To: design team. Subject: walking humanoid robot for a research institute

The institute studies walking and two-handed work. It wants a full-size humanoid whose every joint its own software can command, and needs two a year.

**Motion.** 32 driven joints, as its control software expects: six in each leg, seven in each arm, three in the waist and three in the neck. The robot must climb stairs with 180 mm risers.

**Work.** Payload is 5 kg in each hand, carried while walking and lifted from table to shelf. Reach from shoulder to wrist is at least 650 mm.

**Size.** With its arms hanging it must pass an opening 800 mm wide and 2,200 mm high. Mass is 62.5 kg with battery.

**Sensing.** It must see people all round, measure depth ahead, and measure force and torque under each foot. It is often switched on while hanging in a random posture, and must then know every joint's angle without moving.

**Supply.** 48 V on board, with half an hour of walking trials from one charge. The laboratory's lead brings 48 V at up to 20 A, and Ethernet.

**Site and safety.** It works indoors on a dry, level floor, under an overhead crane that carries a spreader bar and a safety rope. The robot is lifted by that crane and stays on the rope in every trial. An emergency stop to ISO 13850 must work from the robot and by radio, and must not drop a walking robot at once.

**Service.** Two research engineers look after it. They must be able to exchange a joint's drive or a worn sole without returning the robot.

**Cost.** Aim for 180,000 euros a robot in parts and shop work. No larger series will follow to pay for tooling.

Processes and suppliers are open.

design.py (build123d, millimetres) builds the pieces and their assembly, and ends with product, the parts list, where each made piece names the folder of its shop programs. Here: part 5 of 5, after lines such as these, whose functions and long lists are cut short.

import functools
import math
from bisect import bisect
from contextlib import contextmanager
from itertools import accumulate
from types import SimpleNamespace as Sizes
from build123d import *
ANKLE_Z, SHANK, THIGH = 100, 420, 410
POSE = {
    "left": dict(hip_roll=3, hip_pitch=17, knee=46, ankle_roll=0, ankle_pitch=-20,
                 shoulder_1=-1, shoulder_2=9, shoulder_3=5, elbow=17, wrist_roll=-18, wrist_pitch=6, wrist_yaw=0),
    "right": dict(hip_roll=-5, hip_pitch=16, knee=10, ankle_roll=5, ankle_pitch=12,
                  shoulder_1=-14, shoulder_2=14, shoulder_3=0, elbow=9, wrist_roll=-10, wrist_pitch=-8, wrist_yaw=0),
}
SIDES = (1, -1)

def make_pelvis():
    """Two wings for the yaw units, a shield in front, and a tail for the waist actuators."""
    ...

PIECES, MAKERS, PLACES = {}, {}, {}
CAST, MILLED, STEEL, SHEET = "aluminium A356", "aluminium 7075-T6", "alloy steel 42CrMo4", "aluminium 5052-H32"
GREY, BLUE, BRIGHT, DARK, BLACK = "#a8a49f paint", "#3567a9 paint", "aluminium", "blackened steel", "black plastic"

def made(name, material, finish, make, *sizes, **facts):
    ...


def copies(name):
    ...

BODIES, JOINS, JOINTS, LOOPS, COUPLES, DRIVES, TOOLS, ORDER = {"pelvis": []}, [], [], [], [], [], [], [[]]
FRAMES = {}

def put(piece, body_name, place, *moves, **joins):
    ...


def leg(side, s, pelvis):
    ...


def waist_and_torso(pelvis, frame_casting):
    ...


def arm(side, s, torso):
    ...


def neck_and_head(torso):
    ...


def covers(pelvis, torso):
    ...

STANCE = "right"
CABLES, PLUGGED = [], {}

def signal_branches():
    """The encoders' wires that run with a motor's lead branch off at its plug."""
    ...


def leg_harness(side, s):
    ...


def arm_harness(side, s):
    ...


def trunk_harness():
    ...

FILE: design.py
def show():
    legs = lambda left, right: {f"{side} {joint}": v for side, angles in zip(POSE, (left, right))
                                for joint, v in zip(("hip yaw", "hip roll", "hip pitch", "knee", "ankle roll", "ankle pitch"), angles)}
    arms = lambda left, right: {f"{side} {joint}": v for side, angles in zip(POSE, (left, right))
                                for joint, v in zip(("shoulder 1", "shoulder 2", "shoulder 3", "elbow", "wrist roll", "wrist pitch", "wrist yaw"), angles)}
    trunk_and_neck = lambda *angles: dict(zip(("waist pitch", "waist roll", "waist yaw", "neck yaw", "neck roll", "neck pitch"), angles))
    drawn = {f"{side} {joint.replace('_', ' ')}": v for side in POSE for joint, v in POSE[side].items()}
    frames = [
        (legs((8, 6, 58, 76, 8, -18), (0, 0, 18, 32, 0, -14)), arms((-25, 10, 70, 20, -60, 0, 0), (30, 12, 70, 45, -60, 0, 0)), trunk_and_neck(4, 4, 12, -12, 0, 0)),
        (legs((0, 0, 20, 36, 0, -16), (8, 6, 58, 76, 8, -18)), arms((30, 12, 70, 45, -60, 0, 0), (-25, 10, 70, 20, -60, 0, 0)), trunk_and_neck(4, -4, -12, 12, 0, 0)),
        (legs((0, 2, 32, 60, -2, -28), (0, 2, 32, 60, -2, -28)), arms((80, 16, 40, 20, -60, 20, 15), (80, 16, 40, 20, -60, 20, 15)), trunk_and_neck(10, 0, 0, 0, 0, 8)),
        (legs((0, 2, 22, 40, -2, -18), (0, 2, 22, 40, -2, -18)), arms((20, 60, 130, 90, -40, -20, -15), (40, 14, 70, 60, -60, 0, 0)), trunk_and_neck(0, 0, 15, 40, 8, -5))]
    moves = [{joint: round(v - drawn.get(joint, 0), 1) for part in frame for joint, v in part.items()} for frame in frames]
    return [{"move": move, "seconds": 1.2} for move in (*moves, dict.fromkeys(moves[0], 0))]


def robot():
    q = Sizes(**POSE[STANCE])
    cos = lambda degrees: math.cos(math.radians(degrees))
    pelvis = FRAMES["pelvis"] = Pos(Z=ANKLE_Z + (THIGH * cos(q.hip_pitch) + SHANK * cos(q.hip_pitch - q.knee)) * cos(q.hip_roll))
    casting = put(made("Pelvis", CAST, GREY, make_pelvis), "pelvis", pelvis)
    for side, s in zip(POSE, SIDES):
        leg(side, s, pelvis)
    torso = waist_and_torso(pelvis, casting)
    for side, s in zip(POSE, SIDES):
        arm(side, s, torso)
    neck_and_head(torso)
    covers(pelvis, torso)
    trunk_harness()
    for side, s in zip(POSE, SIDES):
        leg_harness(side, s)
        arm_harness(side, s)
    signal_branches()


if __name__ == "__main__":
    robot()
    assembly = Compound(children=[
        *copies("Pelvis"),  # Pelvis
        *copies("Unit housing 20"),  # Unit housing 20
        *copies("Bearing retainer 20"),  # Bearing retainer 20
        *copies("Rotor shaft 20"),  # Rotor shaft 20
        *copies("End cover 20"),  # End cover 20
        *copies("Output flange 20"),  # Output flange 20
        *copies("Clamp plate 20"),  # Clamp plate 20
        *copies("Return tube 20"),  # Return tube 20
        *copies("Clamp ring 20"),  # Clamp ring 20
        *copies("Driver board"),  # Driver board
        *copies("Hip yoke"),  # Hip yoke
        *copies("Hip bezel"),  # Hip bezel
        *copies("Thigh"),  # Thigh
        *copies("Hip cradle"),  # Hip cradle
        *copies("Axle cap"),  # Axle cap
        *copies("Shank"),  # Shank
        *copies("Cross 10"),  # Cross 10
        *copies("Motor box 38"),  # Motor box 38
        *copies("Bearing collar 8"),  # Bearing collar 8
        *copies("Nut sleeve 38"),  # Nut sleeve 38
        *copies("Lock nut M15"),  # Lock nut M15
        *copies("Box lid 38"),  # Box lid 38
        *copies("Ankle actuator tube"),  # Ankle actuator tube
        *copies("Guide shoe"),  # Guide shoe
        *copies("Stop buffer"),  # Stop buffer
        *copies("Dust sleeve"),  # Dust sleeve
        *copies("Rod eye 8"),  # Rod eye 8
        *copies("Foot"),  # Foot
        *copies("Pad holder"),  # Pad holder
        *copies("Sole pad"),  # Sole pad
        *copies("Ankle fork"),  # Ankle fork
        *copies("Offset link 30"),  # Offset link 30
        *copies("Motor box 60"),  # Motor box 60
        *copies("Bearing collar 12"),  # Bearing collar 12
        *copies("Nut sleeve 60"),  # Nut sleeve 60
        *copies("Box lid 60"),  # Box lid 60
        *copies("Thigh actuator tube"),  # Thigh actuator tube
        *copies("Rod eye 12"),  # Rod eye 12
        *copies("Waist fork"),  # Waist fork
        *copies("Torso"),  # Torso
        *copies("Spine plate"),  # Spine plate
        *copies("Power board"),  # Power board
        *copies("Waist column"),  # Waist column
        *copies("Motor box 50"),  # Motor box 50
        *copies("Nut sleeve 50"),  # Nut sleeve 50
        *copies("Box lid 50"),  # Box lid 50
        *copies("Waist actuator tube"),  # Waist actuator tube
        *copies("Shoulder collar"),  # Shoulder collar
        *copies("Shoulder yoke"),  # Shoulder yoke
        *copies("Shoulder ball"),  # Shoulder ball
        *copies("Shoulder back"),  # Shoulder back
        *copies("Left upper arm"),  # Left upper arm
        *copies("Shoulder bracket"),  # Shoulder bracket
        *copies("Shoulder cuff"),  # Shoulder cuff
        *copies("Unit housing 14"),  # Unit housing 14
        *copies("Bearing retainer 14"),  # Bearing retainer 14
        *copies("Rotor shaft 14"),  # Rotor shaft 14
        *copies("End cover 14"),  # End cover 14
        *copies("Output flange 14"),  # Output flange 14
        *copies("Clamp plate 14"),  # Clamp plate 14
        *copies("Return tube 14"),  # Return tube 14
        *copies("Clamp ring 14"),  # Clamp ring 14
        *copies("Drive sprocket"),  # Drive sprocket
        *copies("Elbow housing"),  # Elbow housing
        *copies("Elbow sprocket"),  # Elbow sprocket
        *copies("Forearm"),  # Forearm
        *copies("Cross 5"),  # Cross 5
        *copies("Wrist plate"),  # Wrist plate
        *copies("Hand"),  # Hand
        *copies("Offset link 14"),  # Offset link 14
        *copies("Left arm hatch"),  # Left arm hatch
        *copies("Shoulder front"),  # Shoulder front
        *copies("Shoulder cap"),  # Shoulder cap
        *copies("Right upper arm"),  # Right upper arm
        *copies("Right arm hatch"),  # Right arm hatch
        *copies("Neck cap"),  # Neck cap
        *copies("Neck strut"),  # Neck strut
        *copies("Neck yaw bracket"),  # Neck yaw bracket
        *copies("Neck roll bracket"),  # Neck roll bracket
        *copies("Neck pitch bracket"),  # Neck pitch bracket
        *copies("Sensor deck"),  # Sensor deck
        *copies("Head shell"),  # Head shell
        *copies("Ear"),  # Ear
        *copies("Eye ring"),  # Eye ring
        *copies("Chest panel"),  # Chest panel
        *copies("Back cover"),  # Back cover
        *copies("Pelvis cover"),  # Pelvis cover
        *copies("Stator 70"),  # Stator 70
        *copies("Circular spline 20"),  # Circular spline 20
        *copies("Screw M3x12"),  # Screw M3x12
        *copies("Bearing 6803 outer ring"),  # Bearing 6803 outer ring
        *copies("Bearing 6803 inner ring"),  # Bearing 6803 inner ring
        *copies("Countersunk screw M2x6"),  # Countersunk screw M2x6
        *copies("Rotor 70"),  # Rotor 70
        *copies("Wave generator 20"),  # Wave generator 20
        *copies("Wave spring 26"),  # Wave spring 26
        *copies("Screw M2.5x10"),  # Screw M2.5x10
        *copies("Encoder ring 17x30"),  # Encoder ring 17x30
        *copies("Crossed roller 20 outer ring"),  # Crossed roller 20 outer ring
        *copies("Crossed roller 20 inner ring"),  # Crossed roller 20 inner ring
        *copies("Gear shim 20"),  # Gear shim 20
        *copies("Ring shim 20"),  # Ring shim 20
        *copies("Flexspline 20"),  # Flexspline 20
        *copies("Screw M5x20"),  # Screw M5x20
        *copies("V-ring 11"),  # V-ring 11
        *copies("Pin 3x8"),  # Pin 3x8
        *copies("Screw M4x12"),  # Screw M4x12
        *copies("Encoder ring 11x30"),  # Encoder ring 11x30
        *copies("Encoder reader 44"),  # Encoder reader 44
        *copies("Board spacer 4"),  # Board spacer 4
        *copies("Screw M4x35"),  # Screw M4x35
        *copies("Flange shim 20"),  # Flange shim 20
        *copies("Washer screw M6x25"),  # Washer screw M6x25
        *copies("Grommet 18"),  # Grommet 18
        *copies("Grommet 16"),  # Grommet 16
        *copies("Screw M2.5x6"),  # Screw M2.5x6
        *copies("Bearing 6904 outer ring"),  # Bearing 6904 outer ring
        *copies("Bearing 6904 inner ring"),  # Bearing 6904 inner ring
        *copies("Countersunk screw M3x10"),  # Countersunk screw M3x10
        *copies("Board spacer 15"),  # Board spacer 15
        *copies("Screw M2.5x22"),  # Screw M2.5x22
        *copies("Cross bush 10"),  # Cross bush 10
        *copies("Pin 10x50"),  # Pin 10x50
        *copies("Stator 38"),  # Stator 38
        *copies("Ball nut 8"),  # Ball nut 8
        *copies("Rotor 38"),  # Rotor 38
        *copies("Encoder ring 18x26"),  # Encoder ring 18x26
        *copies("Bearing 3902 outer ring"),  # Bearing 3902 outer ring
        *copies("Bearing 3902 inner ring"),  # Bearing 3902 inner ring
        *copies("Encoder reader 38"),  # Encoder reader 38
        *copies("Screw M2.5x8"),  # Screw M2.5x8
        *copies("Wiper bush 8"),  # Wiper bush 8
        *copies("Ankle ball screw"),  # Ankle ball screw
        *copies("Screw M3x30"),  # Screw M3x30
        *copies("Ball joint GE8 ring"),  # Ball joint GE8 ring
        *copies("Ball joint GE8 ball"),  # Ball joint GE8 ball
        *copies("Pin 4x20"),  # Pin 4x20
        *copies("Bush 8x10"),  # Bush 8x10
        *copies("Pin 8x32"),  # Pin 8x32
        *copies("Screw M5x10"),  # Screw M5x10
        *copies("Diamond pin"),  # Diamond pin
        *copies("Force sensor"),  # Force sensor
        *copies("Screw M4x14"),  # Screw M4x14
        *copies("Sensor amplifier"),  # Sensor amplifier
        *copies("Washer screw M5x8"),  # Washer screw M5x8
        *copies("Pin 10x20"),  # Pin 10x20
        *copies("End shim 13"),  # End shim 13
        *copies("Circlip 13"),  # Circlip 13
        *copies("Thrust washer 12"),  # Thrust washer 12
        *copies("Link bush 12"),  # Link bush 12
        *copies("Shoulder screw 12x30"),  # Shoulder screw 12x30
        *copies("Pin 8x22"),  # Pin 8x22
        *copies("Stator 60"),  # Stator 60
        *copies("Ball nut 12"),  # Ball nut 12
        *copies("Rotor 60"),  # Rotor 60
        *copies("Encoder ring 30x38"),  # Encoder ring 30x38
        *copies("Bearing 3004 outer ring"),  # Bearing 3004 outer ring
        *copies("Bearing 3004 inner ring"),  # Bearing 3004 inner ring
        *copies("Lock nut M20"),  # Lock nut M20
        *copies("Encoder reader 60"),  # Encoder reader 60
        *copies("Screw M3x10"),  # Screw M3x10
        *copies("Wiper bush 12"),  # Wiper bush 12
        *copies("Thigh ball screw"),  # Thigh ball screw
        *copies("Stop ring"),  # Stop ring
        *copies("Screw M3x55"),  # Screw M3x55
        *copies("Ball joint GE10 ring"),  # Ball joint GE10 ring
        *copies("Ball joint GE10 ball"),  # Ball joint GE10 ball
        *copies("Ball collar"),  # Ball collar
        *copies("Bush 10x14"),  # Bush 10x14
        *copies("Pin 10x40"),  # Pin 10x40
        *copies("Pin 10x32"),  # Pin 10x32
        *copies("Screw M6x20"),  # Screw M6x20
        *copies("Grommet 22"),  # Grommet 22
        *copies("Grommet 14"),  # Grommet 14
        *copies("Screw M5x16"),  # Screw M5x16
        *copies("Computer"),  # Computer
        *copies("Screw M3x6"),  # Screw M3x6
        *copies("Battery"),  # Battery
        *copies("Converter"),  # Converter
        *copies("Contactor"),  # Contactor
        *copies("Inertial unit"),  # Inertial unit
        *copies("Bus router"),  # Bus router
        *copies("Stop relay"),  # Stop relay
        *copies("Brake resistor"),  # Brake resistor
        *copies("Board standoff"),  # Board standoff
        *copies("Screw M4x10"),  # Screw M4x10
        *copies("Stator 50"),  # Stator 50
        *copies("Rotor 50"),  # Rotor 50
        *copies("Encoder ring 22x30"),  # Encoder ring 22x30
        *copies("Encoder reader 50"),  # Encoder reader 50
        *copies("Waist ball screw"),  # Waist ball screw
        *copies("Lifting eye"),  # Lifting eye
        *copies("Stop button"),  # Stop button
        *copies("Main switch"),  # Main switch
        *copies("Umbilical socket"),  # Umbilical socket
        *copies("Screw M4x30"),  # Screw M4x30
        *copies("Circular spline 14"),  # Circular spline 14
        *copies("Bearing 6801 outer ring"),  # Bearing 6801 outer ring
        *copies("Bearing 6801 inner ring"),  # Bearing 6801 inner ring
        *copies("Wave generator 14"),  # Wave generator 14
        *copies("Wave spring 21"),  # Wave spring 21
        *copies("Encoder ring 12x30"),  # Encoder ring 12x30
        *copies("Crossed roller 14 outer ring"),  # Crossed roller 14 outer ring
        *copies("Crossed roller 14 inner ring"),  # Crossed roller 14 inner ring
        *copies("Gear shim 14"),  # Gear shim 14
        *copies("Ring shim 14"),  # Ring shim 14
        *copies("Flexspline 14"),  # Flexspline 14
        *copies("V-ring 8"),  # V-ring 8
        *copies("Encoder ring 8x30"),  # Encoder ring 8x30
        *copies("Screw M3x25"),  # Screw M3x25
        *copies("Flange shim 14"),  # Flange shim 14
        *copies("Screw M4x16"),  # Screw M4x16
        *copies("Cross bush 5"),  # Cross bush 5
        *copies("Pin 5x26"),  # Pin 5x26
        *copies("Wrist actuator case"),  # Wrist actuator case
        *copies("Wrist actuator rod"),  # Wrist actuator rod
        *copies("Ball joint GE5 ring"),  # Ball joint GE5 ring
        *copies("Ball joint GE5 ball"),  # Ball joint GE5 ball
        *copies("Pin 5x24"),  # Pin 5x24
        *copies("Tapping screw 3.5x19"),  # Tapping screw 3.5x19
        *copies("Pin 5x10"),  # Pin 5x10
        *copies("End shim 8"),  # End shim 8
        *copies("Circlip 8"),  # Circlip 8
        *copies("Thrust washer 6"),  # Thrust washer 6
        *copies("Link bush 6"),  # Link bush 6
        *copies("Shoulder screw 6x16"),  # Shoulder screw 6x16
        *copies("Pin 4x12"),  # Pin 4x12
        *copies("Pin 10x80"),  # Pin 10x80
        *copies("Elbow chain"),  # Elbow chain
        *copies("Screw M3x8"),  # Screw M3x8
        *copies("Laser scanner"),  # Laser scanner
        *copies("Servo case"),  # Servo case
        *copies("Servo horn"),  # Servo horn
        *copies("Screw M2x6"),  # Screw M2x6
        *copies("Infrared camera"),  # Infrared camera
        *copies("Stereo camera"),  # Stereo camera
        *copies("Head computer"),  # Head computer
        *copies("Tapping screw 2.9x9.5"),  # Tapping screw 2.9x9.5
        *copies("Status lamp"),  # Status lamp
    ])

    product = {
        "name": "RH5 humanoid robot", "yearly": 2, "balances": True,
        "pieces": PIECES, "bodies": BODIES, "joins": JOINS, "joints": JOINTS, "loops": LOOPS, "couples": COUPLES,
        "drives": DRIVES, "tools": TOOLS, "order": ORDER[0],
        "tolerances": {"together": [["Elbow housing", "Elbow sprocket"]]},
        "show": show(),
        # Supply. The battery gives 48 V, 60 A through its own fuse while the main switch is on; the umbilical charges it, from a step-up charger in the laboratory's lead.
        # Motor bus, 48 V 60 A: battery, contactor, power board, and from there five fused trunks:
        #   30 A to each leg, through the torso's floor and the hip's hollow shafts, to the drivers of hip yaw, hip roll, hip pitch,
        #   knee and the two ankle actuators;
        #   20 A to the driver on the waist yaw unit, and through its shaft to the two waist drivers and the lamp in the pelvis;
        #   15 A through each shoulder's shafts to the drivers of its three units, of elbow and wrist roll in the upper arm,
        #   and of the two wrist actuators in the forearm.
        #   Each trunk is one chain, with one plug in each socket. The trunks' XT60 bear 30 A, and 60 for moments; the motors' MR30 15 and 30.
        #   A driver gives up to 11 A, and 25 A for moments, from 130 uF of its own; it measures all three phases and the winding's heat, and
        #   holds each motor to its own rating. The controller keeps each trunk's mean current under its fuse, and the sum under 60 A.
        #   From 56 V on, the power board's chopper sends what the motors give back into the brake resistor, through a fuse of 10 A.
        #   The resistor's thermal switch lies in series with the contactor's coil, and takes the battery off the bus if the chopper sticks.
        # Logic, 48 V 2 A, ahead of the contactor, on a core of every trunk: the drivers' controllers and gates, and the feet's amplifiers.
        # 12 V 16 A, from the converter ahead of the contactor, through four fuses: 7 A for each computer, with the scanner on the first
        #   and the head computer on the second; 3 A for the neck's servos; 2 A for router, stop relay and the contactor's coil.
        # Sensors, 5 V 0.5 A on each driver and computer: encoders, inertial unit, cameras.
        #   The encoders of a large unit have a lead of their own; those of the other drives share the motor's cable.
        # Data: Ethernet joins the computers, the umbilical and the router. The router's six RS-485 lines run over the power board
        #   into the five trunks and to the neck's servos; the feet's amplifiers end the legs' lines.
        # Stop: the button on the torso and a radio stop in the operator's hand both trip the stop relay. Its instant contact has the
        #   robot crouch and lower its arms; 2 s later it opens the contactor and the servos' 12 V. The motors have no brakes: the
        #   drivers stay awake on the logic supply and short their windings, so that the joints sink slowly. It works under a safety rope.
        "cables": CABLES,
        "spec": {"grams": 62500, "volts": 48},
    }
